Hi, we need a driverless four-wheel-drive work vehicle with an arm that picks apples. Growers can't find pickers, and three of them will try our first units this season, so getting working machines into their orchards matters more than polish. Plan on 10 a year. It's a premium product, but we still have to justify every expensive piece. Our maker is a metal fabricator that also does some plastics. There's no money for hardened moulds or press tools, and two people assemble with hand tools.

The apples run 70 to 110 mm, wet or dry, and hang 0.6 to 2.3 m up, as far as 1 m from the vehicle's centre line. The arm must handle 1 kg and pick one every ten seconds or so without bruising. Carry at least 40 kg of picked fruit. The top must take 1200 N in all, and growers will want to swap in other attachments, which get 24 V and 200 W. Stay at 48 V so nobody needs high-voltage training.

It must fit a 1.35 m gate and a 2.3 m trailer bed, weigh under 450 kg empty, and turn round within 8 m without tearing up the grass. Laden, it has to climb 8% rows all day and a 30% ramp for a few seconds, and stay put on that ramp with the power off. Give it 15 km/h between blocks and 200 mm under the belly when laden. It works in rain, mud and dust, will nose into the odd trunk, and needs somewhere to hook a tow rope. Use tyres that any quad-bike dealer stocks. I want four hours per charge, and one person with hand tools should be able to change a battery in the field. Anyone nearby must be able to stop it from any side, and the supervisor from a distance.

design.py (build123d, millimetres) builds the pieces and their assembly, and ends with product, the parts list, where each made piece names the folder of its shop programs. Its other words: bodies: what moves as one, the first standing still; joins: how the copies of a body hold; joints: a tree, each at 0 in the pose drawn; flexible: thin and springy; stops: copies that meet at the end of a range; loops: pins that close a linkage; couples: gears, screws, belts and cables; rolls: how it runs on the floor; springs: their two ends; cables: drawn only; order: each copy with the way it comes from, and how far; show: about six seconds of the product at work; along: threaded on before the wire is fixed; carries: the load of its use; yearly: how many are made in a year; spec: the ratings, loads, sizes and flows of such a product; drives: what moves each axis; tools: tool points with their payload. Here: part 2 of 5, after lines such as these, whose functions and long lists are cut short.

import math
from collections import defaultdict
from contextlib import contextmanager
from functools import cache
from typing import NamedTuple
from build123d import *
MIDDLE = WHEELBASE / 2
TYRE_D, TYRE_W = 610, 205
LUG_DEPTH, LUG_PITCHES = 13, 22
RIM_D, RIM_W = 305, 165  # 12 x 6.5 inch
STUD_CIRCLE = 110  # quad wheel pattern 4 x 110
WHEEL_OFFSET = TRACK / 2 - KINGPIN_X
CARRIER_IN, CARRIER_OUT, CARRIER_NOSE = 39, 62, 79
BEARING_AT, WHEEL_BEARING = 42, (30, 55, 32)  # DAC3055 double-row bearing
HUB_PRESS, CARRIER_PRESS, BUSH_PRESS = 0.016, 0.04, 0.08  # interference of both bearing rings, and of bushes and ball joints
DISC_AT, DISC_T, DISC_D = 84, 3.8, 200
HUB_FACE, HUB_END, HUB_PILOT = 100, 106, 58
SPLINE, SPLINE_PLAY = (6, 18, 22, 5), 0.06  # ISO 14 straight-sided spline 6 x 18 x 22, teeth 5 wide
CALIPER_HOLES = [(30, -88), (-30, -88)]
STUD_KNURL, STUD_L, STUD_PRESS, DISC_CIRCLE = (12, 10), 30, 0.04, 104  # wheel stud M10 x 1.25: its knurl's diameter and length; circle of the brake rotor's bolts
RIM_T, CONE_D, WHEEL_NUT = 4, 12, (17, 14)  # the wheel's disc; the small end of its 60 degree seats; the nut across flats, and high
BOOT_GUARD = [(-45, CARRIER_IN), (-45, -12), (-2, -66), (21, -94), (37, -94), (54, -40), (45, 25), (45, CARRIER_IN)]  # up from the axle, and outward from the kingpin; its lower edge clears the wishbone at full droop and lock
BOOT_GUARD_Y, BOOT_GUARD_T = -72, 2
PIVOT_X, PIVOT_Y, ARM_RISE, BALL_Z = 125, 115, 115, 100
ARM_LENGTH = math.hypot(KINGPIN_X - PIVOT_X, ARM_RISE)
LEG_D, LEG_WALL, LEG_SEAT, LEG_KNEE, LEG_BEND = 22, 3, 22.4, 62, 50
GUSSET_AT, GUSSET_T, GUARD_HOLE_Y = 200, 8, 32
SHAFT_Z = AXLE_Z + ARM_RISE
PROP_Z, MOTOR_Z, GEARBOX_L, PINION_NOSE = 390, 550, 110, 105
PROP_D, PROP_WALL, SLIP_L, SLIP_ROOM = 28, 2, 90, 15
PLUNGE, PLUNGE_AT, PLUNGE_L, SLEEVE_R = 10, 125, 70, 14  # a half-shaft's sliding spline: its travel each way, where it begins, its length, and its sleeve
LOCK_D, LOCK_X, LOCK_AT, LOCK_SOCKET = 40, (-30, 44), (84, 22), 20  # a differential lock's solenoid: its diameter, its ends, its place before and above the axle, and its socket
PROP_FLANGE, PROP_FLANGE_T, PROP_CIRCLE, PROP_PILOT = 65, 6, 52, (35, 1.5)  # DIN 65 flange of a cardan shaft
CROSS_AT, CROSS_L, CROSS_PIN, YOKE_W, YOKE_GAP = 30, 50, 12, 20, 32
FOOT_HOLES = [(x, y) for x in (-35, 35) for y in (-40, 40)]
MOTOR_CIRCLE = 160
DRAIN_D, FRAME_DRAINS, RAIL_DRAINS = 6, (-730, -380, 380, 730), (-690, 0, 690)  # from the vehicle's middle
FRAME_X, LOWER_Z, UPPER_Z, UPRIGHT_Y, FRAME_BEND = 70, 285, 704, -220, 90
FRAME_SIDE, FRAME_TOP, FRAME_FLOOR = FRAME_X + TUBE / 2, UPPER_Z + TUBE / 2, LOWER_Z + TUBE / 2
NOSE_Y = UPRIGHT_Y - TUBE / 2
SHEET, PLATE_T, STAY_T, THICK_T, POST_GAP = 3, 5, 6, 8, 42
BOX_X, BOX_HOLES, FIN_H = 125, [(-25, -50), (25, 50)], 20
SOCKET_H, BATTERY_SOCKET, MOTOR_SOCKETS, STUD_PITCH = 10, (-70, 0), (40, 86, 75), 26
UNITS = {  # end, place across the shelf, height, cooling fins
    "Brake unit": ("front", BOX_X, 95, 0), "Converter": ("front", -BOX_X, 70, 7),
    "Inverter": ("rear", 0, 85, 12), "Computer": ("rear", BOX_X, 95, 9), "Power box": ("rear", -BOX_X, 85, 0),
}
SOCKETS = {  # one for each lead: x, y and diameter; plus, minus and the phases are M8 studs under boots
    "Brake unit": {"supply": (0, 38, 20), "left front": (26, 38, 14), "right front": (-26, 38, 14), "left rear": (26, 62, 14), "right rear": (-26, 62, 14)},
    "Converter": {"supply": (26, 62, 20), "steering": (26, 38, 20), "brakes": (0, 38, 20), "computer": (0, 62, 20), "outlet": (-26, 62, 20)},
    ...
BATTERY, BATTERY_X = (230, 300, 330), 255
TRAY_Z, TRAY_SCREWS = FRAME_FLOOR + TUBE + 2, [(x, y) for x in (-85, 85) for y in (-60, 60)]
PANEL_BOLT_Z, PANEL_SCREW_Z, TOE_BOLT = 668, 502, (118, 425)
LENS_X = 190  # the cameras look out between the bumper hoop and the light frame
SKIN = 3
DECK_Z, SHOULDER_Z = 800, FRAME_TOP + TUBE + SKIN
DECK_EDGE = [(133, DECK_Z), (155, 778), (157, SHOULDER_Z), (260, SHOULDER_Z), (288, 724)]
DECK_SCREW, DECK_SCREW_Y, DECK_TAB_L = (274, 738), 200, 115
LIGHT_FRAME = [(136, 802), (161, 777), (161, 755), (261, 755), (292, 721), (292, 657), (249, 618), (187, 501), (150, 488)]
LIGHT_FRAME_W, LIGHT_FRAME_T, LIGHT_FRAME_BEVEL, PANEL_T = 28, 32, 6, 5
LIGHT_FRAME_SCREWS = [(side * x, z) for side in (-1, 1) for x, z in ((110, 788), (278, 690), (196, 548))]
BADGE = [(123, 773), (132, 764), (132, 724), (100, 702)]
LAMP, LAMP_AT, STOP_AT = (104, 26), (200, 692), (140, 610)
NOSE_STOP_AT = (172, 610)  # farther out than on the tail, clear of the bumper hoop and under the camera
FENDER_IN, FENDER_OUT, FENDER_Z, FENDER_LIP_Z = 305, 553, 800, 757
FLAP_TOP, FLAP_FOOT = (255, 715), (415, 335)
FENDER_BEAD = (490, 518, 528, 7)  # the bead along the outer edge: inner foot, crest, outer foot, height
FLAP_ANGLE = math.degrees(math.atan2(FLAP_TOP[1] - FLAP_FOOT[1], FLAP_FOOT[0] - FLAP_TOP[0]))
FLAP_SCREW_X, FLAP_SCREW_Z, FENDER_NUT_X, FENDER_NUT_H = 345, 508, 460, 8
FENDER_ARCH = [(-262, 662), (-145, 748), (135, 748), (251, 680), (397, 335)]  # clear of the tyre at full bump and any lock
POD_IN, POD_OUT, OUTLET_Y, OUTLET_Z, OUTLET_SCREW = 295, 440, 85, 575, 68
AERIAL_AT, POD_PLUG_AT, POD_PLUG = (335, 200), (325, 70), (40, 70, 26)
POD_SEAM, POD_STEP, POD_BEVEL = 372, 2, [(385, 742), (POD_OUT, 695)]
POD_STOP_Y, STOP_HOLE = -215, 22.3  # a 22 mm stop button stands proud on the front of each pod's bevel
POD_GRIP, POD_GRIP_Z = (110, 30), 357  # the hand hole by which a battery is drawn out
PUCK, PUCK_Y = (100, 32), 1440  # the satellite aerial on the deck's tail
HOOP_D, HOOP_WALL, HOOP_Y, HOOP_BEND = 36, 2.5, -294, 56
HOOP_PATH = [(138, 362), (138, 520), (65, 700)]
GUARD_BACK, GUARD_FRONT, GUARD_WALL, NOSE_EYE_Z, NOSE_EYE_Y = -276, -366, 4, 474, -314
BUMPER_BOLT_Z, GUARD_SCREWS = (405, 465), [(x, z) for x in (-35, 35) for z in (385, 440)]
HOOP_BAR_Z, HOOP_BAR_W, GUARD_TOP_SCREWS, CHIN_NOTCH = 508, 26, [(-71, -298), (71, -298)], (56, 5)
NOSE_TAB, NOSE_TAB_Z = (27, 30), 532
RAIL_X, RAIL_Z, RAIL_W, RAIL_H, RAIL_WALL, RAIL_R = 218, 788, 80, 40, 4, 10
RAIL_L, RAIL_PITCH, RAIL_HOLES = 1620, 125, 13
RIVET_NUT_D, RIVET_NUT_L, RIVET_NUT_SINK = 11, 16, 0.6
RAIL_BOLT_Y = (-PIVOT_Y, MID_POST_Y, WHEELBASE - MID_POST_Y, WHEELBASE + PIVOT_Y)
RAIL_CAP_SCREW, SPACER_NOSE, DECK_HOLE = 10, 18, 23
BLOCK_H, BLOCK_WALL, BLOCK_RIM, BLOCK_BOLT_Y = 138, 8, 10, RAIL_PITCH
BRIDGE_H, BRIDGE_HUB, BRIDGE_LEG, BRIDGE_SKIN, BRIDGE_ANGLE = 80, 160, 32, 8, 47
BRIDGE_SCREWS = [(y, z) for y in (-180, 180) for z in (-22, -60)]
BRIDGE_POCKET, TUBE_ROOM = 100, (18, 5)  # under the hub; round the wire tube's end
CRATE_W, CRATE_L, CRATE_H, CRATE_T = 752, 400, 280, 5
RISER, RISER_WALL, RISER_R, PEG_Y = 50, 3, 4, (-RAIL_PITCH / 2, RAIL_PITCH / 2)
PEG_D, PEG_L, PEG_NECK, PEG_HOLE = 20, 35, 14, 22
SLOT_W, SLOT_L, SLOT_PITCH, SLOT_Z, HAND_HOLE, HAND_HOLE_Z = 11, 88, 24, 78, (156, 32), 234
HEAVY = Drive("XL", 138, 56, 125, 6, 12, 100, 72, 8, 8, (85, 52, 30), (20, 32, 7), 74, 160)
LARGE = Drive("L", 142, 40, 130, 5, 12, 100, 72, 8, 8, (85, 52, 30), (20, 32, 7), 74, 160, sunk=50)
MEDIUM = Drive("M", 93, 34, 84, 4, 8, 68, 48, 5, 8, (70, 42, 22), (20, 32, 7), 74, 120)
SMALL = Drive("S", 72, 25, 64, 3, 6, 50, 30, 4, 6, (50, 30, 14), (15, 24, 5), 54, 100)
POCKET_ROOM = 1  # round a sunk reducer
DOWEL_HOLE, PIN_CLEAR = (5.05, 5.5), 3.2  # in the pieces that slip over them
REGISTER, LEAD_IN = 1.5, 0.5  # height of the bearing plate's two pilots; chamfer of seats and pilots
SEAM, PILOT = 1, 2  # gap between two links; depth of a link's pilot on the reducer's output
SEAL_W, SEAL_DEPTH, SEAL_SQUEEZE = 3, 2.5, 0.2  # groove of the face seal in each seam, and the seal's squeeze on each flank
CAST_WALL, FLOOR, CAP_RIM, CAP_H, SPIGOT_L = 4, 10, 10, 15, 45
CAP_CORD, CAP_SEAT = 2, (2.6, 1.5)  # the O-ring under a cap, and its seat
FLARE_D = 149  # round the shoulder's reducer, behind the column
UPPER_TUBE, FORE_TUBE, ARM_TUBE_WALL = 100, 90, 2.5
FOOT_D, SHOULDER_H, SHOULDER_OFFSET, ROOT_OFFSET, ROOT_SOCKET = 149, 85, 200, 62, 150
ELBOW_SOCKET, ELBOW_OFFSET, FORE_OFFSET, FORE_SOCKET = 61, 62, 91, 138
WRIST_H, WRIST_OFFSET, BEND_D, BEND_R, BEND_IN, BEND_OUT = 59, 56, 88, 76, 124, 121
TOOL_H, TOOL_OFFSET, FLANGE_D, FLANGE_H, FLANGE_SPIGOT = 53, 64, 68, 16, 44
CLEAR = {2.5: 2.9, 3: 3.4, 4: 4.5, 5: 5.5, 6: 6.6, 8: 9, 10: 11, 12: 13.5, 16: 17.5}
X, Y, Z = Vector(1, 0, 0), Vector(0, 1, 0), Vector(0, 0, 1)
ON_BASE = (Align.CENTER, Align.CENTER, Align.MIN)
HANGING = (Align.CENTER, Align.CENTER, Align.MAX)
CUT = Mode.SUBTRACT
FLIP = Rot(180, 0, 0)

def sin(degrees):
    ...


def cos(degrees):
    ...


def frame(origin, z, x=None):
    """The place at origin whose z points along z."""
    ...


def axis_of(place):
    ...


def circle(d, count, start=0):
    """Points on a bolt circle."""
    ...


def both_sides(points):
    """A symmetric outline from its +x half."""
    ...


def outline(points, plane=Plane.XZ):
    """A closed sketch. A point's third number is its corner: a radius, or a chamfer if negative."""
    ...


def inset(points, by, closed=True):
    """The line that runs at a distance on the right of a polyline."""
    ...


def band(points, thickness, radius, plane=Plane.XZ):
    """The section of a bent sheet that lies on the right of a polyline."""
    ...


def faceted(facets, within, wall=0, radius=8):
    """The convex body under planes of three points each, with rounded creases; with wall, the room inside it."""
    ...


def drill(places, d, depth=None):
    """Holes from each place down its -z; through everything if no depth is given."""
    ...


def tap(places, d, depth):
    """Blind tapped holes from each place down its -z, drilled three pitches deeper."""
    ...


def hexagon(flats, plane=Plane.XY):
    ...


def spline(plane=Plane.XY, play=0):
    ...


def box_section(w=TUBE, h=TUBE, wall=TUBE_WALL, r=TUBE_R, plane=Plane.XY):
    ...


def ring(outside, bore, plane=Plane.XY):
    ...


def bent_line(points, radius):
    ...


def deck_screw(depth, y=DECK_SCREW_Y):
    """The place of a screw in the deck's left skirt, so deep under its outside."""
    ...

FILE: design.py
def make_hub():
    bore, width = WHEEL_BEARING[0] + HUB_PRESS, WHEEL_BEARING[2]
    seat, flange, r, pilot = BEARING_AT + width, DISC_AT + DISC_T, STUD_CIRCLE / 2 + 12, HUB_PILOT / 2 - 0.05
    with BuildPart() as part:
        inboard = [(0, BEARING_AT + 0.5), (bore / 2, BEARING_AT + 0.5, -1), (bore / 2, seat), (18.5, seat), (18.5, DISC_AT - 1), (pilot, DISC_AT - 1, -0.5), (pilot, flange)]
        revolve(outline([*inboard, (r, flange, -0.5), (r, HUB_FACE, -0.5), (pilot, HUB_FACE), (pilot, HUB_END, -1), (0, HUB_END)]), Axis.Z)
        extrude(spline(play=SPLINE_PLAY), HUB_END, mode=CUT)
        drill(circle(STUD_CIRCLE, 4, 45), STUD_KNURL[0])
        drill(circle(DISC_CIRCLE, 4), 8)
    return part.part


def make_wheel_stud():
    """Pressed into the hub from behind."""
    r, knurl = (STUD_KNURL[0] + STUD_PRESS) / 2, STUD_KNURL[1]
    with BuildPart() as part:
        revolve(outline([(0, -4), (8, -4, -0.8), (8, 0), (r, 0), (r, knurl - 1), (5, knurl), (5, STUD_L, -0.8), (0, STUD_L)]), Axis.Z)
    return part.part


def seat_r(high):
    """The radius of a wheel nut's 60 degree cone, so high over the hub's face."""
    return CONE_D / 2 + high * sin(30) / cos(30)


def make_wheel_nut():
    """Its cone seats in the wheel and centres it."""
    flats, high = WHEEL_NUT
    with BuildPart() as part:
        extrude(hexagon(flats), high + 0.5)
        revolve(outline([(5, 0.5), (seat_r(0.5), 0.5), (seat_r(8), 8), (seat_r(8), high - 0.8), (flats / 2 - 0.5, high + 0.5), (5, high + 0.5)]), Axis.Z, mode=Mode.INTERSECT)
    return part.part


def make_brake_rotor():
    """On four bolts of its own."""
    with BuildPart() as part:
        extrude(ring(DISC_D, HUB_PILOT + 0.3), DISC_T)
        drill(circle(DISC_CIRCLE, 4), 8.4)
        drill(circle(DISC_D - 26, 16), 7)
        drill(circle(STUD_CIRCLE, 4, 45), 22)
    return part.part


def make_caliper():
    with BuildPart() as part:
        extrude(outline(both_sides([(42, -70, 8), (42, -106, 8), (20, -120, 20)]), Plane.XY.offset(CARRIER_OUT)), 42, dir=Z)
        with Locations((0, 0, DISC_AT - 0.4)):
            Cylinder(DISC_D / 2 + 2, DISC_T + 0.8, align=ON_BASE, mode=CUT)
        drill([frame((x, y, CARRIER_OUT), -Z) for x, y in CALIPER_HOLES], 8, 16)
    return part.part


def make_left_boot_guard():
    """A blade before the outer joint's boot, under the heads of the caliper's screws."""
    with BuildPart() as part:
        section = band([(CALIPER_HOLES[0][1] - 14, CARRIER_IN), (BOOT_GUARD_Y, CARRIER_IN), (BOOT_GUARD_Y, -100)], BOOT_GUARD_T, BOOT_GUARD_T, Plane.YZ)
        extrude(section, 60, both=True)
        extrude(outline([(-up, out, 6 * (out < CARRIER_IN)) for up, out in BOOT_GUARD]), 120, both=True, mode=Mode.INTERSECT)
        drill(CALIPER_HOLES, CLEAR[8])
    return part.part


def make_right_boot_guard():
    return mirror(make_left_boot_guard(), Plane.YZ)


def make_rim():
    """Steel wheel with a drop centre and a dished disc."""
    r, half, mid = RIM_D / 2, RIM_W / 2, WHEEL_OFFSET
    barrel = [(r + 14, mid - half - 6), (r + 12, mid - half), (r, mid - half), (r, mid - half + 30), (r - 8, mid - half + 45), (r - 8, mid + half - 30), (r, mid + half - 20), (r, mid + half), (r + 12, mid + half), (r + 14, mid + half + 6)]
    disc = [(HUB_PILOT / 2, HUB_FACE), (STUD_CIRCLE / 2 + 13, HUB_FACE), (84, HUB_FACE + 30), (118, HUB_FACE + 34), (r - 9, HUB_FACE + 16)]
    with BuildPart() as part:
        revolve(outline(barrel + inset(barrel, -2.5, closed=False)[::-1]), Axis.Z)
        revolve(outline(disc + inset(disc, -RIM_T, closed=False)[::-1]), Axis.Z)
        with Locations(*[(x, y, HUB_FACE) for x, y in circle(STUD_CIRCLE, 4, 45)]):
            Cone(seat_r(0), seat_r(RIM_T), RIM_T, align=ON_BASE, mode=CUT)
    return part.part


def tyre_shoulder(depth):
    """Radius and half width from the side wall to the crown, so deep under the lugs' tops."""
    r, half = TYRE_D / 2 - depth, TYRE_W / 2 - 0.4 * depth
    return [(r - 38, half), (r - 20, half - 10), (r - 8, half - 33), (r, 31)]


def make_tyre():
    """Zigzag blocks in the middle and long shoulder lugs; the pattern reads the same from both sides."""
    r = TYRE_D / 2
    blocks = [
        (0, [(-34, -10), (-14, -28), (2, -12), (12, -19), (34, 10), (14, 28), (-2, 12), (-12, 19)]),
        (0.5, [(-18, 34), (2, 14), (34, 46), (17, 62), (2, 48), (-8, 56), (-24, 42)]),
        (0.1, [(-6, 70), (9, 56), (28, 76), (26, 110), (-26, 110), (-26, 84)]),
    ]
    blocks += [(-shift, [(-u, -v) for u, v in points]) for shift, points in blocks[1:]]
    crown = outline([(p[0], WHEEL_OFFSET + way * p[1]) for way in (1, -1) for p in [(r - 60, TYRE_W / 2 - 2), *tyre_shoulder(0)][::way]])
    lugs = []
    for shift, points in blocks:
        with BuildPart() as lug:
            extrude(outline(points, Plane(frame((r - 58, 0, WHEEL_OFFSET), X, Y))), 70, dir=X)
            for lean in (-3, 3):
                extrude(crown, 60, dir=(sin(lean), cos(lean), 0), both=True, mode=Mode.INTERSECT)
        lugs.append(lug.part.moved(Rot(0, 0, 360 * shift / LUG_PITCHES)))
    with BuildPart() as part:
        side = [(RIM_D / 2, RIM_W / 2), (RIM_D / 2 + 15, RIM_W / 2), (205, TYRE_W / 2 - 0.4 * LUG_DEPTH, 60), *tyre_shoulder(LUG_DEPTH)]
        revolve(outline([(p[0], WHEEL_OFFSET + way * p[1], *p[2:]) for way in (1, -1) for p in side[::way]]), Axis.Z)
        with PolarLocations(0, LUG_PITCHES):
            add(lugs)
        air = [(RIM_D / 2 - 1, RIM_W / 2 - 10), (205, TYRE_W / 2 - 12), (r - 52, TYRE_W / 2 - 12), (r - 30, 66), (r - 20, 30)]
        revolve(outline([(p[0], WHEEL_OFFSET + way * p[1], *p[2:]) for way in (1, -1) for p in air[::way]]), Axis.Z, mode=CUT)
    return part.part


# ---------------------------------------------------------------- driveline

CV_R, CAGE_R, RACE_R = 31, 24, 19


def cv_cup(stem):
    """A constant-velocity joint's bell about its centre, with its stem toward +z."""
    with BuildPart() as part:
        Sphere(CV_R)
        revolve(outline([(0, 20), *stem]), Axis.Z)
        Sphere(CAGE_R + 0.05, mode=CUT)
        split(bisect_by=Plane.XY.offset(-7))
    return part.part


def make_outer_joint():
    with BuildPart() as part:
        add(cv_cup([(18, 20), (18, BEARING_AT), (8, BEARING_AT), (8, HUB_END + 25, -1), (0, HUB_END + 25)]))
        extrude(spline(Plane.XY.offset(BEARING_AT)), HUB_END - BEARING_AT - 2)
    return part.part


def make_inner_joint():
    seat = PIVOT_X - 76
    with BuildPart() as part:
        add(cv_cup([(18, 20), (18, seat), (0, seat)]))
        extrude(spline(Plane.XY.offset(seat)), 45)
    return part.part


def make_joint_cage():
    with BuildPart() as part:
        Sphere(CAGE_R)
        Sphere(RACE_R + 0.05, mode=CUT)
        Box(60, 60, 10, mode=Mode.INTERSECT)
    return part.part


def make_half_shaft():
    """The bar with the inner joint's race; its splined end slides in the sleeve."""
    with BuildPart() as part:
        Sphere(RACE_R)
        Cylinder(9, PLUNGE_AT, align=ON_BASE)
        extrude(spline(Plane.XY.offset(PLUNGE_AT)), PLUNGE_L)
    return part.part


def make_half_shaft_sleeve():
    """The greased sleeve with the outer joint's race; a lip seal in its mouth runs on the plain bar."""
    mouth, floor = PLUNGE_AT - PLUNGE, PLUNGE_AT + PLUNGE_L + PLUNGE
    with BuildPart() as part:
        seal = [(9.05, mouth), (9.05, mouth - 8), (SLEEVE_R + 1, mouth - 8, -1), (SLEEVE_R + 1, mouth + 4), (SLEEVE_R, mouth + 5)]
        revolve(outline([(0, mouth), *seal, (SLEEVE_R, floor + 6), (9, floor + 16), (9, ARM_LENGTH), (0, ARM_LENGTH)]), Axis.Z)
        with Locations((0, 0, ARM_LENGTH)):
            Sphere(RACE_R)
        extrude(spline(Plane.XY.offset(mouth), SPLINE_PLAY), floor - mouth, mode=CUT)
    return part.part


def make_joint_boot():
    """Bellows about the joint's centre, running up the bar toward +z."""
    folds = [(33, 10), (32, 20), (24, 29), (29, 36), (20, 44), (25, 51), (16, 59), (20, 66), (11, 74), (11, 84)]
    with BuildPart() as part:
        revolve(outline(folds + [(r - 2, z) for r, z in folds[::-1]]), Axis.Z)
    return part.part


def foot(axis_z):
    """The cast foot of a gear case whose axis lies so high."""
    floor = FRAME_FLOOR + THICK_T - axis_z
    with Locations((0, 0, floor)):
        Box(100, 108, 26, align=ON_BASE)
        Box(50, 90, 60, align=ON_BASE)
    drill([frame((x, y, floor), -Z) for x, y in FOOT_HOLES], 10, 22)


PINION_DROP = SHAFT_Z - PROP_Z
PROP_AT = PINION_NOSE + 14
PROP_L = MIDDLE - GEARBOX_L / 2 - 14 - PROP_AT


def crown_wheel(play=0):
    """Crown wheel and differential cage, about the x axis."""
    half = [(-76, 20), (-50, 20), (-50, 36), (-40, 74), (-18, 74), (-18, 44), (40, 44), (50, 20), (76, 20)]
    return outline([(-76 - play, 0), *[(x + math.copysign(play, x + 30), r + play) for x, r in half], (76 + play, 0)], Plane.XY)


def make_final_drive():
    """About the middle of the axle; the hypoid pinion points to +y. The solenoid over it draws the differential's lock open against a spring."""
    with BuildPart() as part:
        revolve(outline([(-75, 0), (-75, 32), (-58, 45), (-46, 84, 8), (30, 84, 8), (56, 45), (75, 32), (75, 0)], Plane.XY), Axis.X)
        with Locations(frame((0, 0, -PINION_DROP), Y)):
            Cylinder(32, PINION_NOSE, align=ON_BASE)
        with Locations(frame((LOCK_X[0], *LOCK_AT), X)):
            Cylinder(LOCK_D / 2, LOCK_X[1] - LOCK_X[0], align=ON_BASE)
        with Locations((LOCK_SOCKET, *LOCK_AT)):
            Cylinder(7, LOCK_D / 2 + SOCKET_H, align=ON_BASE)
        foot(SHAFT_Z)
        revolve(crown_wheel(0.05), Axis.X, mode=CUT)
        drill([frame((0, PINION_NOSE, -PINION_DROP), Y)], 34.1, PINION_NOSE - 43)
    return part.part


def make_differential():
    with BuildPart() as part:
        revolve(crown_wheel(), Axis.X)
        for side in (-1, 1):
            extrude(spline(Plane(frame(X * side * 76, X * side, Y)), SPLINE_PLAY), -48, mode=CUT)
    return part.part


def prop_holes(z):
    return [frame((x, y, z), Z * math.copysign(1, z)) for x, y in circle(PROP_CIRCLE, 4, 45)]


def flange_pilot(z):
    d, high = PROP_PILOT
    return [(d / 2, z), (d / 2, z + high, -0.4), (0, z + high)]


def make_pinion():
    r = PROP_FLANGE / 2
    with BuildPart() as part:
        revolve(outline([(0, 43.1), (17, 43.1), (17, PROP_AT - 12), (r, PROP_AT - 12), (r, PROP_AT), *flange_pilot(PROP_AT)]), Axis.Z)
        drill(prop_holes(PROP_AT), 6, 12)
    return part.part


def yoke(centre, way, across):
    """A fork about a cross at z = centre, whose root lies toward way; the cross's pin runs along across."""
    plane = Plane(frame(Z * centre, across, Z * way))
    with BuildSketch(plane.offset(YOKE_GAP / 2)) as lug:
        Circle(YOKE_W / 2)
        Rectangle(CROSS_AT - PROP_FLANGE_T, YOKE_W, align=(Align.MIN, Align.CENTER))
        Circle(CROSS_PIN / 2 + 0.03, mode=CUT)
    with PolarLocations(0, 2):
        add(extrude(lug.sketch, (CROSS_L - YOKE_GAP) / 2, mode=Mode.PRIVATE))
    with Locations(Z * (centre + way * (CROSS_AT - PROP_FLANGE_T - 4))):
        Cylinder(20, 8)


SLIP_AT = PROP_L - 2 * CROSS_AT + PROP_FLANGE_T  # the root of the slip yoke


def make_propeller_tube():
    """From the final drive's flange at z = 0: yoke, tube and splined stub."""
    root, stub = 2 * CROSS_AT - PROP_FLANGE_T, SLIP_AT - SLIP_L - SLIP_ROOM
    with BuildPart() as part:
        yoke(CROSS_AT, 1, Y)
        extrude(ring(PROP_D, PROP_D - 2 * PROP_WALL, Plane.XY.offset(root)), stub - 10 - root)
        with Locations((0, 0, stub)):
            Cylinder(PROP_D / 2, 10, align=HANGING)
        extrude(spline(Plane.XY.offset(stub)), SLIP_L)
    return part.part


def make_slip_yoke():
    with BuildPart() as part:
        yoke(PROP_L - CROSS_AT, -1, Y)
        with Locations((0, 0, SLIP_AT)):
            Cylinder(PROP_D / 2 + 1, SLIP_L, align=HANGING)
        extrude(spline(Plane.XY.offset(SLIP_AT), SPLINE_PLAY), -SLIP_L, mode=CUT)
    return part.part


def make_joint_cross():
    with BuildPart() as part:
        Sphere(11)
        with Locations(frame((0, 0, 0), X), frame((0, 0, 0), Y)):
            Cylinder(CROSS_PIN / 2, CROSS_L)
            Cylinder(CROSS_PIN / 2 + 1, YOKE_GAP - 0.1)
    return part.part


def make_propeller_flange():
    """A flange yoke, centred by its recess."""
    with BuildPart() as part:
        Cylinder(PROP_FLANGE / 2, PROP_FLANGE_T, align=ON_BASE)
        yoke(CROSS_AT, -1, X)
        drill([frame((0, 0, 0), -Z)], PROP_PILOT[0] + 0.04, PROP_PILOT[1] + 0.5)
        drill(circle(PROP_CIRCLE, 4, 45), CLEAR[6])
    return part.part


GEAR_R, FOOT_DROP = (MOTOR_Z - PROP_Z) / 2, PROP_Z - FRAME_FLOOR - THICK_T - 1


def make_gearbox():
    """About its output shaft; the motor's pilot is on the +y face."""
    rise, half = MOTOR_Z - PROP_Z, GEARBOX_L / 2
    with BuildPart() as part:
        extrude(outline(both_sides([(92, rise + 92, 90), (92, -FOOT_DROP, 40)])), half, both=True)
        foot(PROP_Z)
        drill([frame((0, 0, 0), Y)], 34.1)
        drill([frame((0, half, rise), Y)], 40.1, 70)
        drill([frame((0, half, rise), Y)], 110.1, 4)
        drill([frame((x, half, rise + z), Y) for x, z in circle(MOTOR_CIRCLE, 4, 45)], 8, 18)
        drill([frame((0, 10.1, z), Y) for z in (0, rise)], 2 * GEAR_R + 1, 20.2)
    return part.part


def make_gearbox_output():
    r, end = PROP_FLANGE / 2, MIDDLE - PROP_AT - PROP_L
    half = [(GEAR_R - 0.05, 10), (17, 10), (17, end - 12), (r, end - 12), (r, end), *flange_pilot(end)]
    with BuildPart() as part:
        revolve(outline(half + [(x, -z, *corner) for x, z, *corner in half[::-1]]), Axis.Z)
        drill(prop_holes(end) + prop_holes(-end), 6, 12)
    return part.part


def make_gearbox_input():
    with BuildPart() as part:
        revolve(outline([(0, -69.9), (20, -69.9), (20, -65), (GEAR_R - 0.05, -65), (GEAR_R - 0.05, -45), (20, -45), (20, -6), (0, -6)]), Axis.Z)
        extrude(spline(Plane.XY.offset(-6), SPLINE_PLAY), -36, mode=CUT)
    return part.part


def make_traction_motor():
    """Flange, finned body and brake, from the flange's face toward +z."""
    fins = [(r, z + step) for z in range(24, 132, 12) for r, step in ((66, 0), (70, 0), (70, 6), (66, 6))]
    with BuildPart() as part:
        revolve(outline([(12.55, -3.5), (55, -3.5), (55, 0), (90, 0), (90, 10), (66, 10), *fins, (66, 136), (58, 136), (58, 168, 5), (0, 168), (0, 150), (12.55, 150), (12.55, 120), (37, 120), (37, 30), (12.55, 30)]), Axis.Z)
        with Locations(frame((0, -MOTOR_SOCKETS[1], MOTOR_SOCKETS[2]), -Y)):
            Box(100, 50, 36, align=HANGING)
        drill(circle(MOTOR_CIRCLE, 4, 45), CLEAR[8])
    return part.part


def make_motor_shaft():
    with BuildPart() as part:
        revolve(outline([(0, -6), (12.5, -6), (12.5, 31), (36, 31), (36, 119), (12.5, 119), (12.5, 149.9), (0, 149.9)]), Axis.Z)
        extrude(spline(Plane.XY.offset(-6)), -34)
    return part.part


# ---------------------------------------------------------------- electrics


def make_battery():
    with BuildPart() as part:
        Box(*BATTERY, align=ON_BASE)
        fillet(part.edges().filter_by(Axis.Z), 10)
        with Locations((*BATTERY_SOCKET, BATTERY[2])):
            Box(30, 40, SOCKET_H, align=ON_BASE)
        with Locations(*[(0, side * BATTERY[1] / 2, BATTERY[2] - 45) for side in (-1, 1)]):
            Box(110, 44, 32, mode=CUT)  # carrying grips
        drill([frame((x, y, 0), -Z) for x, y in TRAY_SCREWS], 8, 16)
    return part.part


def make_unit(name):
    """A sealed case with keyed sockets on top and two tapped holes in its underside."""
    *_, high, fins = UNITS[name]
    with BuildPart() as part:
        Box(100, 150, high, align=ON_BASE)
        fillet(part.edges().filter_by(Axis.Z), 8)
        for x, y, d in SOCKETS[name].values():
            with Locations((x, y, high)):
                Cylinder(d / 2, SOCKET_H, align=ON_BASE)
        if fins:
            with Locations((0, -20, high)):
                with GridLocations(80 / (fins - 1), 0, fins, 1):
                    Box(3, 84, FIN_H, align=ON_BASE)
        if name == "Inverter":  # its fan blows down between the fins
            with BuildSketch(Plane.XY.offset(high + FIN_H)):
                with Locations((0, -20)):
                    RectangleRounded(80, 80, 4)
                    Circle(38, mode=CUT)
                    Circle(16)
                    with PolarLocations(26, 7):
                        Rectangle(26, 5)
            extrude(amount=20)
        drill([frame((x, y, 0), -Z) for x, y in BOX_HOLES], 6, 12)
    return part.part


def make_camera():
    """A stereo camera bar whose lenses point to +z."""
    with BuildPart() as part:
        Box(2 * LENS_X + 40, 34, 34, align=HANGING)
        fillet(part.edges().filter_by(Axis.Z), 6)
        with Locations((-LENS_X, 0, 0), (LENS_X, 0, 0)):
            Cylinder(12, 27, align=ON_BASE)
        drill([(x, 0, 0) for x in (-FRAME_X, FRAME_X)], 6, 14)
    return part.part


# ---------------------------------------------------------------- bodywork


def fender_facets():
    """The left front fender: flat top, nose, inner slopes, outer lips, rear slope and mud flap."""
    inner, outer, front, rear = 380, 532, -145, 135
    a, b, c, d = (inner, front, FENDER_Z), (outer, front, FENDER_Z), (outer, rear, FENDER_Z), (inner, rear, FENDER_Z)
    tip, knee, foot = (356, -252, 694), (outer, *FLAP_TOP), (475, *FLAP_FOOT)
    return [
        (a, b, c), (a, b, tip), (a, d, (FENDER_IN, 0, 756)), (a, tip, (FENDER_IN, -185, 742)),
        (b, c, (FENDER_OUT, 0, FENDER_LIP_Z)), (b, tip, (FENDER_OUT, front, 764)),
        (c, d, knee), (c, knee, (FENDER_OUT, 125, FENDER_LIP_Z)),
        (knee, foot, (0, *FLAP_TOP)), (knee, foot, (FENDER_OUT, 229, 690)),
    ], (400, 0, 600)

def bead_facets():
    """The bead on the left front fender, which runs out on the rear slope."""
    inner, crest, outer, high = FENDER_BEAD
    front, rear = (crest, -135, FENDER_Z), (crest, 235, 729)
    first, last = (crest, -95, FENDER_Z + high), (crest, 137, FENDER_Z + high)
    facets = [((x, 135, FENDER_Z), last, end) for x in (inner, outer) for end in (first, rear)] + [((x, -95, FENDER_Z), first, front) for x in (inner, outer)]
    bounds = [((x, 0, 0), (x, 100, 0), (x, 0, 100)) for x in (inner - 14, outer + 1)]
    return facets + bounds + level_facets([(-138, 810), (-138, 715), (238, 715), (238, 810)]), (crest, 0, 780)


def fender_body(wall=0):
    return faceted(*fender_facets(), wall) + faceted(*bead_facets(), wall, radius=0)


def flap_screw(depth):
    """The place of the mud flap's screw, so deep under the flap's back; z points at the wheel."""
    normal = Vector(0, -sin(FLAP_ANGLE), -cos(FLAP_ANGLE))
    y = FLAP_TOP[0] + (FLAP_TOP[1] - FLAP_SCREW_Z) * cos(FLAP_ANGLE) / sin(FLAP_ANGLE)
    return frame(Vector(FLAP_SCREW_X, y, FLAP_SCREW_Z) + normal * depth, normal)


@cache
def make_left_fender():
    """Left front and right rear."""
    with BuildPart() as part:
        add(fender_body())
        add(fender_body(SKIN), mode=CUT)
        side = outline([*FENDER_ARCH, (450, FLAP_FOOT[1]), (450, 850), (FENDER_ARCH[0][0], 850)], Plane.YZ.offset(FENDER_IN))
        extrude(side, FENDER_OUT - FENDER_IN, dir=X, mode=Mode.INTERSECT)
        drill([flap_screw(SKIN + 1)], CLEAR[6], 10)
    return part.part


def make_right_fender():
    """Right front and left rear."""
    return mirror(make_left_fender(), Plane.YZ)


def deck_section():
    return band(both_sides(DECK_EDGE[::-1])[::-1], SKIN, 5)


def make_deck():
    with BuildPart() as part:
        extrude(deck_section(), MIDDLE - NOSE_Y, both=True)
        drill([(side * RAIL_X, y - MIDDLE, 0) for side in (-1, 1) for y in RAIL_BOLT_Y], DECK_HOLE)
        drill([Rot(0, 0, turn) * deck_screw(-1, end * (MIDDLE - DECK_SCREW_Y)) for turn in (0, 180) for end in (-1, 1)], CLEAR[8], 10)  # room to expand
        drill([(0, PUCK_Y - MIDDLE)], CLEAR[12])
    return part.part


def pod_facets():
    """The left side pod, about the vehicle's middle; its ends lean along the mud flaps."""
    level = [((POD_IN, 748), POD_BEVEL[0]), POD_BEVEL, (POD_BEVEL[1], (POD_OUT, 395)), ((POD_OUT, 395), (392, 303)), ((392, 303), (POD_IN, 296))]
    facets = [((x0, 0, z0), (x0, 100, z0), (x1, 0, z1)) for (x0, z0), (x1, z1) in level]
    for end in (-1, 1):
        facets += [
            ((POD_IN, end * 340, 715), (POD_IN, end * 180, 335), (POD_OUT, end * 330, 715)),
            ((POD_IN, end * 285, 748), (POD_IN, end * 330, 685), (POD_OUT, end * 270, 748)),
            ((POD_OUT, end * 260, 695), (POD_OUT, end * 165, 395), (400, end * 325, 695)),
        ]
    return facets, (350, 0, 520)


def pod_body(wall=0):
    """The inner band stands proud, so that a seam runs round the pod."""
    inner = faceted(*pod_facets(), wall - POD_STEP).split(Plane.YZ.offset(POD_SEAM - 0.2 * wall), Keep.BOTTOM)
    end = inner.faces().sort_by(Axis.X)[-1]
    return faceted(*pod_facets(), wall) + inner.chamfer(POD_STEP + 0.5, 3 * POD_STEP, end.edges(), end)


def outlet_holes(x):
    """Screw holes and cable holes behind the two outlets of a pod, on the face at x."""
    screws = [frame((x, y, OUTLET_Z + z), X) for y in (-OUTLET_Y, OUTLET_Y) for z in (-OUTLET_SCREW, OUTLET_SCREW)]
    return screws, [frame((x, y, OUTLET_Z), X) for y in (-OUTLET_Y, OUTLET_Y)]


def pod_top(x, y):
    """A place on the left pod's top."""
    a, _, b = map(Vector, pod_facets()[0][0])
    return frame(a + (b - a) * ((x - a.X) / (b.X - a.X)) + Y * y, (b - a).cross(Y)) * Pos(0, 0, POD_STEP)


def on_pod(side, x, y):
    """The same place on either pod, in the vehicle."""
    at, up = pod_top(x, y).position, axis_of(pod_top(x, y))
    return frame((side * at.X, MIDDLE + at.Y, at.Z), (side * up.X, 0, up.Z))


def pod_stop(side=1):
    """The place of a pod's stop button, from the vehicle's middle."""
    (x0, z0), (x1, z1) = POD_BEVEL
    return frame((side * (x0 + x1) / 2, POD_STOP_Y, (z0 + z1) / 2), (side * (z0 - z1), 0, x1 - x0))


def make_pod_plug():
    """Parts the pod's leads from the harness."""
    with BuildPart() as part:
        Box(*POD_PLUG, align=HANGING)
        fillet(part.edges().filter_by(Axis.Z), 5)
    return part.part


@cache
def make_left_pod():
    with BuildPart() as part:
        add(pod_body())
        add(pod_body(SKIN), mode=CUT)
        split(bisect_by=Plane.YZ.offset(POD_IN))
        screws, cables = outlet_holes(POD_OUT)
        drill(screws, CLEAR[5], 10)
        drill(cables, 20, 10)
        drill([pod_top(*AERIAL_AT) * Pos(0, 0, 1)], CLEAR[6], 10)
        drill([pod_stop() * Pos(0, 0, 1)], STOP_HOLE, 10)
        with BuildSketch(Plane.YZ.offset(POD_OUT)):
            with Locations((0, POD_GRIP_Z)):
                SlotOverall(*POD_GRIP)
        extrude(amount=-40, mode=CUT)
    return part.part


def make_right_pod():
    return mirror(make_left_pod(), Plane.YZ)


def make_outlet():
    """Weatherproof twin outlet with two lids, for the attachments; the charging inlet has the same case, and so has the side camera, with a lens for each lid."""
    with BuildPart() as part:
        with BuildSketch():
            RectangleRounded(125, 165, 24)
        extrude(amount=26, taper=8)
        with BuildSketch(Plane.XY.offset(26)):
            with GridLocations(0, 62, 1, 2):
                RectangleRounded(90, 54, 12)
        extrude(amount=-14, mode=CUT)
        with Locations((0, -31, 12), (0, 31, 12)):
            Cylinder(21, 10, align=ON_BASE)
        screws = [(0, y, 26) for y in (-OUTLET_SCREW, OUTLET_SCREW)]
        drill(screws, CLEAR[5])
        drill(screws, 10, 16)
    return part.part


def make_aerial():
    """Whip aerial with an M6 stud."""
    with BuildPart() as part:
        revolve(outline([(0, -13), (3, -13), (3, 0), (9, 0), (9, 5), (4, 10), (3, 62, 2), (0, 62)]), Axis.Z)
    return part.part


def make_satellite_aerial():
    """A low dome on a gasket."""
    d, high = PUCK
    with BuildPart() as part:
        revolve(outline([(0, -14), (6, -14, -0.6), (6, 0), (d / 2, 0), (d / 2, 8), (d / 2 - 12, high, 20), (0, high)]), Axis.Z)
    return part.part


UPRIGHT_SCREWS = [(side * FRAME_X, PANEL_SCREW_Z) for side in (-1, 1)]


def light_frame_edges():
    """Outer and inner edge of the light frame, with radii that a router leaves."""
    outer = both_sides(LIGHT_FRAME)
    return [[(*p, 8) for p in edge] for edge in (outer, inset(outer, LIGHT_FRAME_W))]


def make_light_frame():
    """The pale frame on nose and tail; it lies on its back, with the vehicle's height along y."""
    outer, inner = light_frame_edges()
    with BuildPart() as part:
        extrude(outline(outer, Plane.XY), LIGHT_FRAME_T, dir=Z)
        extrude(outline(inner, Plane.XY), LIGHT_FRAME_T, dir=Z, mode=CUT)
        chamfer(part.edges().group_by(Axis.Z)[-1], LIGHT_FRAME_BEVEL)
        drill([frame((x, z, 0), -Z) for x, z in LIGHT_FRAME_SCREWS + UPRIGHT_SCREWS], 3.3, 18)
        drill([frame((side * 125, LIGHT_FRAME[0][1], LIGHT_FRAME_T / 2), Y) for side in (-1, 1)], 6, 5)
    return part.part


def make_nose_panel(stop_at=NOSE_STOP_AT):
    """Black acrylic that passes the cameras' infrared."""
    with BuildPart() as part:
        extrude(outline([(*p, 8) for p in inset(both_sides(LIGHT_FRAME), 2)], Plane.XY), PANEL_T, dir=Z)
        drill(LIGHT_FRAME_SCREWS + UPRIGHT_SCREWS, 5)
        drill([(side * FRAME_X, PANEL_BOLT_Z) for side in (-1, 1)], CLEAR[6])
        drill([(side * stop_at[0], stop_at[1]) for side in (-1, 1)], STOP_HOLE)  # 22 mm panel switch
    return part.part


def make_badge_plate():
    with BuildPart() as part:
        extrude(outline([(*p, 8) for p in both_sides(BADGE)], Plane.XY), PANEL_T, dir=Z)
    return part.part


def make_nose_tab():
    """Bonded on the nose panel, over the middle tow eye."""
    with BuildPart() as part:
        with BuildSketch():
            with Locations((0, NOSE_TAB_Z)):
                RectangleRounded(*NOSE_TAB, 3)
        extrude(amount=PANEL_T)
    return part.part


def make_tail_panel():
    with BuildPart() as part:
        add(make_nose_panel(STOP_AT))
        drill([(side * LAMP_AT[0] + x, LAMP_AT[1]) for side in (-1, 1) for x in (-40, 40)], CLEAR[4])
        drill([(side * LAMP_AT[0], LAMP_AT[1]) for side in (-1, 1)], 12)
    return part.part


def make_tail_lamp():
    with BuildPart() as part:
        with BuildSketch():
            RectangleRounded(*LAMP, 8)
        extrude(amount=14, taper=6)
        drill([frame((x, 0, 0), -Z) for x in (-40, 40)], 4, 9)
    return part.part


def make_stop_button():
    """Mushroom button with an M22 neck."""
    with BuildPart() as part:
        revolve(outline([(0, -48), (10, -48), (10, -20), (11, -20), (11, 0), (15, 0), (15, 8), (9, 8), (9, 16), (20, 16), (20, 28, 7), (0, 28)]), Axis.Z)
    return part.part


def hoop_points():
    return [(x, 0, z) for x, z in both_sides(HOOP_PATH)]


def make_bumper_hoop():
    path = bent_line(hoop_points(), HOOP_BEND)
    with BuildPart() as part:
        sweep(ring(HOOP_D, HOOP_D - 2 * HOOP_WALL, Plane(path @ 0, z_dir=path % 0)), path)
    return part.part


def make_hoop_plug():
    """Welded into each foot of the hoop; it takes a tow eye."""
    bore = HOOP_D / 2 - HOOP_WALL - 0.15
    with BuildPart() as part:
        revolve(outline([(8, -6), (HOOP_D / 2, -6, -0.5), (HOOP_D / 2, 0), (bore, 0), (bore, 22, -1), (8, 22)]), Axis.Z)
    return part.part


def make_hoop_bar():
    """Notched and welded between the hoop's legs, it takes the two screws in the guard's top."""
    leg, half = HOOP_PATH[0][0], HOOP_BAR_W / 2
    with BuildPart() as part:
        end = leg - HOOP_D / 2 + 4
        extrude(outline(both_sides([(end, half), (end, -4), (end - 10, -4), (end - 24, -half)]), Plane.XY), THICK_T, dir=-Z)
        drill([(-leg, 0), (leg, 0)], HOOP_D + 0.3)
        drill([(x, y - HOOP_Y) for x, y in GUARD_TOP_SCREWS], 6)
    return part.part


def make_bumper_bracket():
    """A channel on the frame's uprights."""
    half, depth = HOOP_PATH[0][0] + 2, NOSE_Y - HOOP_Y - HOOP_D / 2
    with BuildPart() as part:
        section = band([(half, -depth), (half, 0), (-half, 0), (-half, -depth)][::-1], THICK_T, 2 * THICK_T, Plane.XY.offset(374))
        extrude(section, 112, dir=Z)
        drill([frame((side * FRAME_X, 0, z), Y) for side in (-1, 1) for z in BUMPER_BOLT_Z], CLEAR[8])
        drill([frame((x, 0, z), Y) for x, z in GUARD_SCREWS], 5)
    return part.part


def make_eye_post():
    """Carries the middle tow eye from the bumper bracket."""
    length = NOSE_Y - THICK_T - NOSE_EYE_Y
    with BuildPart() as part:
        revolve(outline([(0, 0), (12, 0, -1), (12, length, -1), (0, length)]), Axis.Z)
        tap([(0, 0, length)], 16, 30)
    return part.part


def make_tow_eye():
    """Forged eye bolt M16; the ring lies in the plane YZ."""
    with BuildPart() as part:
        revolve(outline([(0, -26), (8, -26, -1), (8, 0), (15, 0), (13, 12), (0, 12)]), Axis.Z)
        with Locations(frame((0, 0, 40), X)):
            Torus(27, 12)
    return part.part


def level_facets(points):
    """Facets across the vehicle, through the corners (y, z) of a side view."""
    return [((0, *a), (100, *a), (0, *b)) for a, b in zip(points, points[1:])]


def guard_facets():
    """The guard's nose and rounded chin."""
    front = GUARD_FRONT
    facets = level_facets([(GUARD_BACK, 522), (-325, 518), (front, 468), (front, 345), (-352, 303), (-326, 280), (GUARD_BACK, 274)])
    for side in (-1, 1):
        facets.append(((side * 80, front, 468), (side * 76, front, 340), (side * 124, -316, 468)))
        chin = [(122, 520), (122, 352), (98, 303), (58, 274)]
        facets += [((side * x0, 0, z0), (side * x0, -100, z0), (side * x1, 0, z1)) for (x0, z0), (x1, z1) in zip(chin, chin[1:])]
    return facets, (0, -300, 400)


def wing_facets():
    """The guard's wings, which wrap the legs of the hoop."""
    facets = level_facets([(GUARD_BACK, 508), (-306, 504), (-324, 478), (-324, 366), (GUARD_BACK, 366)])
    for side in (-1, 1):
        facets += [((side * 148, -324, 400), (side * 148, -324, 500), (side * 164, -306, 400)), ((side * 164, -306, 400), (side * 164, -306, 500), (side * 164, 0, 400))]
    return facets, (0, -300, 420)


def chin_notch(wall):
    """The shallow channel that parts the chin into two feet."""
    wide, deep = CHIN_NOTCH
    with BuildPart() as room:
        extrude(outline(both_sides([(wide / 2 - 4 + wall, 280 + deep + wall), (wide / 2 + 14 + wall, 265)])), 400, dir=-Y)
    return room.part


def make_nose_guard():
    back, leg = NOSE_Y - THICK_T, HOOP_PATH[0][0]
    with BuildPart() as part:
        for wall, mode in ((0, Mode.ADD), (GUARD_WALL, CUT)):
            for facets in (guard_facets(), wing_facets()):
                add(faceted(*facets, wall, radius=7) - chin_notch(wall), mode=mode)
        split(bisect_by=Plane.XZ.offset(-GUARD_BACK))
        with BuildSketch():
            with Locations((-leg, HOOP_Y + HOOP_D), (leg, HOOP_Y + HOOP_D)):
                SlotCenterToCenter(2 * HOOP_D, HOOP_D + 6, rotation=90)
        extrude(amount=600, mode=CUT)
        with BuildSketch(Plane.XZ.offset(-NOSE_EYE_Y + 6)):
            with Locations((0, NOSE_EYE_Z)):
                SlotOverall(90, 34, rotation=90)
        extrude(amount=70, mode=CUT)
        with Locations(*[frame((x, back, z), -Y) for x, z in GUARD_SCREWS]):
            Cylinder(7, back - GUARD_FRONT - 2, align=ON_BASE)
        drill([frame((x, back, z), Y) for x, z in GUARD_SCREWS], 3.4, 20)
        with Locations(*[(x, y, HOOP_BAR_Z) for x, y in GUARD_TOP_SCREWS]):
            Cylinder(11, 10, align=ON_BASE)
        drill([(x, y, HOOP_BAR_Z + GUARD_WALL + 20) for x, y in GUARD_TOP_SCREWS], 16, 20)
        drill([(x, y, HOOP_BAR_Z + GUARD_WALL) for x, y in GUARD_TOP_SCREWS], CLEAR[6] + 0.4, GUARD_WALL)
    return part.part


def make_left_arm_guard():
    """A shield before the front lower wishbone, on a strap that reaches its gusset."""
    top = LEG_D / 2 + GUSSET_T
    shield = [(30, -143), (105, -137), (180, -100)]
    with BuildPart() as part:
        strap = [(95, -135), (179, -98), (218, -70), (218, 46, 8), (176, 46, 8), (150, -50, 20)]
        extrude(outline(strap, Plane.XY.offset(top)), 4, dir=Z)
        extrude(band(shield[::-1], 4, 30, Plane.XY.offset(-10)), 105, dir=Z)
        extrude(band([(x + 4, y - 3) for x, y in shield[::-1]], 5, 30, Plane.XY.offset(48)), 7, dir=Z)
        extrude(outline([(20, 92), (140, 88), (190, 40), (190, 110), (20, 110)]), 200, both=True, mode=CUT)
        drill([(GUSSET_AT, y) for y in (-GUARD_HOLE_Y, GUARD_HOLE_Y)], CLEAR[6])
    return part.part


def make_right_arm_guard():
    return mirror(make_left_arm_guard(), Plane.XZ)


# ---------------------------------------------------------------- rails, bridge and crate


def rail_holes():
    """Along the rail from its middle: the wide holes, and the rivet nuts between them."""
    wide = [(k - (RAIL_HOLES - 1) / 2) * RAIL_PITCH for k in range(RAIL_HOLES)]
    return wide, [y + RAIL_PITCH / 2 for y in wide[:-1]]


def make_rail():
    wide, nuts = rail_holes()
    with BuildPart() as part:
        extrude(box_section(RAIL_W, RAIL_H, RAIL_WALL, RAIL_R, Plane.XZ), RAIL_L / 2, both=True)
        drill([(0, y, RAIL_H / 2) for y in wide], 22, 10)
        drill([(0, y, RAIL_H / 2) for y in nuts], RIVET_NUT_D, 10)
        with Locations(*[(0, y, RAIL_H / 2) for y in nuts]):
            Cone(RIVET_NUT_D / 2, RIVET_NUT_D / 2 + RIVET_NUT_SINK, RIVET_NUT_SINK, align=HANGING, mode=CUT)
        drill([frame((0, y - MIDDLE, -RAIL_H / 2), -Z) for y in RAIL_BOLT_Y], CLEAR[8], 10)
        drill([frame((0, side * (RAIL_L / 2 - RAIL_CAP_SCREW), -RAIL_H / 2), -Z) for side in (-1, 1)], CLEAR[4], 10)
        drill([frame((0, y, -RAIL_H / 2), -Z) for y in RAIL_DRAINS], DRAIN_D, 10)
        drill([frame((side * RAIL_W / 2, y, 0), X * side) for side in (-1, 1) for y in wide], 7, 10)
    return part.part


def make_rail_cap():
    with BuildPart() as part:
        with BuildSketch():
            RectangleRounded(RAIL_W + 2, RAIL_H + 2, RAIL_R + 1)
        extrude(amount=14)
        chamfer(part.edges().group_by(Axis.Z)[-1], 4)
        wide, high = RAIL_W - 2 * RAIL_WALL - 0.6, RAIL_H - 2 * RAIL_WALL - 0.4
        extrude(box_section(wide, high, 2.5, RAIL_R - RAIL_WALL), -20)
        chamfer(part.faces().sort_by(Axis.Z)[0].outer_wire().edges(), 1)
        with Locations(frame((0, 0, -RAIL_CAP_SCREW), Y)):
            Cylinder(5.5, high - 1)
        drill([frame((0, -high / 2, -RAIL_CAP_SCREW), -Y)], 3.4, 19)
    return part.part


def make_rail_spacer():
    """Its nose stands on the cross beam, so that the bolt doesn't crush the deck."""
    high, nose = RAIL_Z - SHOULDER_Z, SPACER_NOSE / 2
    with BuildPart() as part:
        revolve(outline([(4.5, -SKIN), (nose, -SKIN, -0.5), (nose, 0), (15, 0, -0.5), (15, high, -0.5), (4.5, high)]), Axis.Z)
    return part.part


def block_edge(rim=0):
    """The side view of a clamp block, or of the recess inside its rim."""
    edge = inset(both_sides([(215, BLOCK_H), (225, 60), (212, 0)]), rim)
    return [(*p, 12 if rim else 8) for p in edge]


def make_clamp_block():
    """It lies on its inner face, with its length along x and its height along y."""
    with BuildPart() as part:
        extrude(outline(block_edge(), Plane.XY), RAIL_W, dir=Z)
        extrude(outline(block_edge(BLOCK_RIM), Plane.XY.offset(BLOCK_WALL)), RAIL_W, dir=Z, mode=CUT)
        drill([(y, BLOCK_H + z) for y, z in BRIDGE_SCREWS], CLEAR[8])
        drill([frame((y, 0, RAIL_W / 2), -Y) for y in (-BLOCK_BOLT_Y, BLOCK_BOLT_Y)], CLEAR[8], 20)
        drill([frame((y, BLOCK_H, RAIL_W / 2), Y) for y in (-BLOCK_BOLT_Y, BLOCK_BOLT_Y)], 14, 20)  # for the driver
    return part.part


def bridge_plan():
    half = RAIL_X - RAIL_W / 2
    with BuildSketch() as sketch:
        for angle in (-BRIDGE_ANGLE, BRIDGE_ANGLE):
            Rectangle(700, BRIDGE_LEG, rotation=angle)
        Rectangle(2 * half, 700, mode=Mode.INTERSECT)
        Circle(BRIDGE_HUB / 2)
        fillet([v for v in sketch.vertices() if abs(v.X) < half - 1 and abs(v.Y) > 1], 12)
    return sketch.sketch


def bridge_pockets():
    with BuildSketch() as sketch:
        for angle in (BRIDGE_ANGLE, -BRIDGE_ANGLE, 180 + BRIDGE_ANGLE, 180 - BRIDGE_ANGLE):
            with Locations((150 * cos(angle), 150 * sin(angle))):
                SlotOverall(136, 22, rotation=angle)
    return sketch.sketch


BASE_OUTPUT = Pos(0, 0, -LARGE.sunk) * FLIP


def make_bridge():
    """Its top is z = 0. The base's reducer hangs in a pocket of the hub, whose floor is screwed to its output from below."""
    half, floor = RAIL_X - RAIL_W / 2, -LARGE.sunk
    with BuildPart() as part:
        extrude(bridge_plan(), BRIDGE_H, dir=-Z)
        extrude(bridge_pockets().moved(Pos(0, 0, -BRIDGE_SKIN)), BRIDGE_H, dir=-Z, mode=CUT)
        drill([frame((0, 0, -BRIDGE_H), -Z)], BRIDGE_POCKET, BRIDGE_H + floor - FLOOR)
        pocket, pilot = (LARGE.d + POCKET_ROOM) / 2, LARGE.out_d / 2 + 0.02
        mouth = [(0, 0), (pocket + LEAD_IN, 0), (pocket, -LEAD_IN), (pocket, floor)]
        revolve(outline([*mouth, (pilot + LEAD_IN, floor), (pilot, floor - LEAD_IN), (pilot, floor - PILOT), (0, floor - PILOT)]), Axis.Z, mode=CUT)
        link_face(LARGE, BASE_OUTPUT)
        drill([(0, 0, floor)], *TUBE_ROOM)
        drill(output_holes(LARGE), CLEAR[LARGE.out_screw])
        tap([frame((side * half, y, z), X * side) for side in (-1, 1) for y, z in BRIDGE_SCREWS], 8, 14)
    return part.part


def make_crate_riser():
    with BuildPart() as part:
        extrude(box_section(RISER, RISER, RISER_WALL, RISER_R, Plane.XZ), CRATE_L / 2 - 20, both=True)
        drill([(0, y) for y in PEG_Y], CLEAR[8])
        drill([(0, y, RISER / 2) for y in PEG_Y], PEG_HOLE, 10)
    return part.part


def make_crate_peg():
    """Welded into the crate's floor."""
    neck = PEG_NECK / 2 - 0.15
    with BuildPart() as part:
        revolve(outline([(3, -PEG_L), (PEG_D / 2, -PEG_L, -3), (PEG_D / 2, 0), (neck, 0), (neck, CRATE_T, -0.5), (3, CRATE_T)]), Axis.Z)
    return part.part


def crate_openings(groups, hands, plane):
    with BuildSketch(plane) as sketch:
        with Locations(*[(x, SLOT_Z) for x in groups]):
            with GridLocations(SLOT_PITCH, 0, 5, 1):
                RectangleRounded(SLOT_W, SLOT_L, 3)
        with Locations(*[(x, HAND_HOLE_Z) for x in hands]):
            SlotOverall(*HAND_HOLE)
    return sketch.sketch


def make_crate_wall():
    with BuildPart() as part:
        extrude(outline(both_sides([(CRATE_W / 2, CRATE_H, 3), (CRATE_W / 2, 0, 15)]), Plane.XY), CRATE_T, dir=Z)
        extrude(crate_openings((-275, -107, 107, 275), (-192, 192), Plane.XY), CRATE_T, mode=CUT)
    return part.part


def make_crate_tub():
    """Floor and both ends, bent hot from one sheet."""
    with BuildPart() as part:
        extrude(band(both_sides([(CRATE_W / 2, CRATE_H), (CRATE_W / 2, 0)]), CRATE_T, 15 - CRATE_T), CRATE_L / 2 - CRATE_T, both=True)
        extrude(crate_openings((-90, 90), (0,), Plane.YZ), CRATE_W, both=True, mode=CUT)
        drill([(side * RAIL_X, y) for side in (-1, 1) for y in PEG_Y], PEG_NECK)
    return part.part


# ---------------------------------------------------------------- arm housings


class End(NamedTuple):
    """One barrel of a cast housing, from the crossing of its axes outward."""

    kind: str  # "cap": closed by a cap; "floor": bolted to a reducer; "seat": holds a cartridge; "spigot": carries a tube
    way: Vector
    d: float
    length: float
    fits: object = None  # the cartridge, or the tube's diameter
    start: Vector = Vector(0, 0, 0)
    flare: tuple = ()  # a wider end: its diameter, and the lengths of its cone and its rim
    turn: float = 0  # of the cartridge in its seat, so that its plug has headroom

    @property
    def rim_d(self):
        return self.flare[0] if self.flare else self.d

    @property
    def seam(self):
        """The place of a seat's cartridge."""
        return self.face * Pos(0, 0, SEAM + self.fits.sunk) * Rot(0, 0, self.turn)

    @property
    def depth(self):
        """Of a seat, under its face."""
        return self.fits.seat - self.fits.sunk - SEAM

    @property
    def output(self):
        """The place of the reducer's output under a floor."""
        return self.face * FLIP

    @property
    def plane(self):
        return Plane(frame(self.start, self.way, Z))

    @property
    def face(self):
        return self.plane.location * Pos(0, 0, self.length)

    @property
    def spigot_d(self):
        return self.fits - 2 * ARM_TUBE_WALL - 0.3

    def turned(self, points):
        """A body of revolution about this barrel's axis."""
        with BuildPart() as part:
            revolve(outline(points), Axis.Z)
        return part.part.moved(self.plane.location)

    def outside(self, stock=0):
        r, length = self.d / 2, self.length + stock
        if self.kind == "spigot":
            neck, tip = self.spigot_d / 2 + stock, length + SPIGOT_L
            return self.turned([(0, 0), (r, 0), (r, length), (neck, length), (neck, tip, 0 if stock else -1), (0, tip)])
        if self.flare:
            wide, cone, rim = self.flare
            return self.turned([(0, 0), (r, 0), (r, self.length - rim - cone), (wide / 2, self.length - rim), (wide / 2, length), (0, length)])
        return self.turned([(0, 0), (r, 0), (r, length), (0, length)])

    def mouth(self, stock=0):
        """The radius of the opening."""
        if self.kind == "cap":
            return self.d / 2 - CAP_RIM - stock
        return self.spigot_d / 2 - 5 if self.kind == "spigot" else self.fits.d / 2 + 0.02 - stock

    def room(self):
        """The cored room, up to the rim, floor or ring."""
        r, length = self.d / 2 - CAST_WALL, self.length
        if self.kind == "spigot":
            neck = self.mouth()
            return self.turned([(0, 0), (r, 0), (r, length - 16), (neck, length - 4), (neck, length + SPIGOT_L + 10), (0, length + SPIGOT_L + 10)])
        top = length - self.depth - self.fits.ring if self.kind == "seat" else length - FLOOR
        return self.turned([(0, 0), (r, 0), (r, top, 3), (0, top)])

    def ring(self):
        """The part of a seat's barrel that stands inside the housing."""
        r, start = self.d / 2 - 1, self.length - self.depth - self.fits.ring
        return self.turned([(0, start), (r, start), (r, self.length - 1), (0, self.length - 1)])

    def bore(self, stock=0):
        """What is bored from outside; with stock, what is cored of it."""
        length, r = self.length, self.kind != "floor" and self.mouth(stock)
        top = length + 10
        lead_in = lambda r: [(r, length - LEAD_IN), (r + LEAD_IN, length), (r + LEAD_IN, top)]
        if self.kind == "seat":
            shoulder, neck = length - self.depth + stock, self.fits.cup_d / 2 + 0.75
            mouth = [(r, top)] if stock else lead_in(r)
            return self.turned([(0, shoulder - self.fits.ring - 7), (neck, shoulder - self.fits.ring - 7), (neck, shoulder), (r, shoulder), *mouth, (0, top)])
        if self.kind == "cap":
            seal = [(r, top)] if stock else [(r, length - CAP_SEAT[1]), (r + CAP_SEAT[0], length - CAP_SEAT[1]), (r + CAP_SEAT[0], top)]
            return self.turned([(0, length - FLOOR - 1), (r, length - FLOOR - 1), *seal, (0, top)])
        pilot = self.fits.out_d / 2 + 0.02
        return self.turned([(0, length - FLOOR - 1), (9, length - FLOOR - 1), (9, length - PILOT), (pilot, length - PILOT), *lead_in(pilot), (0, top)])

    def screws(self):
        """The places of its screws, on the face in which their holes begin."""
        if self.kind == "cap":
            return [self.face * Pos(x, y) for x, y in cap_holes(self.d)]
        if self.kind == "floor":
            return [self.face * Pos(x, y, -PILOT) for x, y in output_holes(self.fits)]
        if self.kind == "seat":
            return [self.seam * Pos(x, y, -self.fits.seat) for x, y in case_holes(self.fits)]
        return [frame(self.way * (self.length + along) + Y * (self.spigot_d / 2), Y) for along in (14, 32)]


def cap_holes(d):
    return circle(d - 8, 6, 30) if d > 100 else circle(d - 8, 4, 45)


def link_face(drive, output):
    """The seal's groove and the dowel's hole in a link that is bolted to an output."""
    extrude(ring(*drive.groove, Plane(output).offset(-drive.sunk)), SEAL_DEPTH, mode=CUT)
    drill([output * Pos(*drive.dowel, PILOT) * FLIP], *DOWEL_HOLE)


def pin_hole(drive, seam):
    drill([seam * Pos(*drive.pin, -drive.seat)], PIN_CLEAR, 6.5)


def output_holes(drive):
    return circle(drive.out_circle, drive.out_screws)


def case_holes(drive):
    return circle(drive.case_circle, drive.case_screws)


# Every housing has its two axes in the plane XY, which is its parting.
SHOULDER = [
    End("seat", -X, 130, SHOULDER_H, LARGE, flare=(FOOT_D, 14, 8)), End("cap", X, 130, 77),
    End("seat", Y, 124, SHOULDER_OFFSET, HEAVY, flare=(FLARE_D, 28, 90), turn=105), End("cap", -Y, 108, 92),
]
UPPER_ROOT = [End("floor", -Y, 124, ROOT_OFFSET, HEAVY, flare=(FLARE_D, 14, 6)), End("cap", Y, 124, 62), End("spigot", X, 110, ROOT_SOCKET, UPPER_TUBE)]
ELBOW = [End("spigot", -X, 108, ELBOW_SOCKET, UPPER_TUBE), End("cap", X, 108, 66), End("floor", -Y, 104, ELBOW_OFFSET, MEDIUM), End("cap", Y, 92, 64)]
FORE_ROOT = [End("seat", Y, 104, FORE_OFFSET, MEDIUM, turn=150), End("spigot", X, 101, FORE_SOCKET, FORE_TUBE)]
WRIST = [End("floor", -X, 92, WRIST_H, SMALL), End("cap", X, 92, 57), End("floor", Y, 86, WRIST_OFFSET, SMALL), End("cap", -Y, 86, 74)]
BEND = [End("seat", -Y, BEND_D, BEND_IN - BEND_R, SMALL, -Y * BEND_R, turn=240), End("seat", X, BEND_D, BEND_OUT - BEND_R, SMALL, X * BEND_R, turn=240)]
TOOL = [End("floor", -X, 86, TOOL_H, SMALL), End("cap", X, 86, 57), End("seat", Y, 81, TOOL_OFFSET, SMALL), End("cap", -Y, 81, 52)]


GLAND_WAY = Z + (Y - X) * 0.45  # on the back of the wrist's bend
GLAND_AT = frame((X - Y) * (BEND_R * (1 - cos(45))) + GLAND_WAY.normalized() * (BEND_D / 2 - 0.2), GLAND_WAY)


def corner_of(ends, wall=0):
    """What joins the barrels of a housing besides their crossing: a dome or a quarter bend."""
    if ends is FORE_ROOT:
        r = ends[0].d / 2 - wall
        with BuildPart() as dome:
            with BuildSketch(Plane.XZ):
                Circle(r)
                Rectangle(r, r, align=(Align.MIN, Align.MAX), mode=Mode.INTERSECT)
            revolve(axis=Axis.Z)
        return [dome.part.moved(ends[0].plane.location)]
    if ends is BEND:
        with BuildPart() as bend:
            with BuildSketch(ends[0].plane.location * Rot(0, 0, 180)):
                Circle(BEND_D / 2 - wall)
            revolve(axis=Axis((BEND_R, -BEND_R, 0), -Z), revolution_arc=90)
        return [bend.part]
    return []


def housing_body(ends, stock=0):
    with BuildPart() as part:
        for body in [end.outside(stock) for end in ends] + corner_of(ends):
            add(body)
    return part.part


def housing_core(ends, stock=0):
    """The room inside a housing; with stock, as the sand core leaves it."""
    with BuildPart() as part:
        for body in [end.room() for end in ends if ends is not BEND] + corner_of(ends, CAST_WALL):
            add(body)
        for end in ends:
            if end.kind == "seat":
                add(end.ring(), mode=CUT)
        for end in ends:
            if end.kind in ("seat", "cap") or end.kind == "floor" and not stock:
                add(end.bore(stock))
    return part.part


def housing(ends):
    with BuildPart() as part:
        add(housing_body(ends))
        add(housing_core(ends), mode=CUT)
        for end in ends:
            if end.kind == "cap":
                tap(end.screws(), 3, 6.5)
            elif end.kind == "floor":
                drill(end.screws(), CLEAR[end.fits.out_screw], FLOOR)
                link_face(end.fits, end.output)
            elif end.kind == "seat":
                tap(end.screws(), end.fits.case_screw, 2 * end.fits.case_screw)
                pin_hole(end.fits, end.seam)
            else:
                drill(end.screws(), 5, 8)
        if ends is BEND:
            drill([GLAND_AT * Pos(0, 0, 1)], 16, 9)
    return part.part
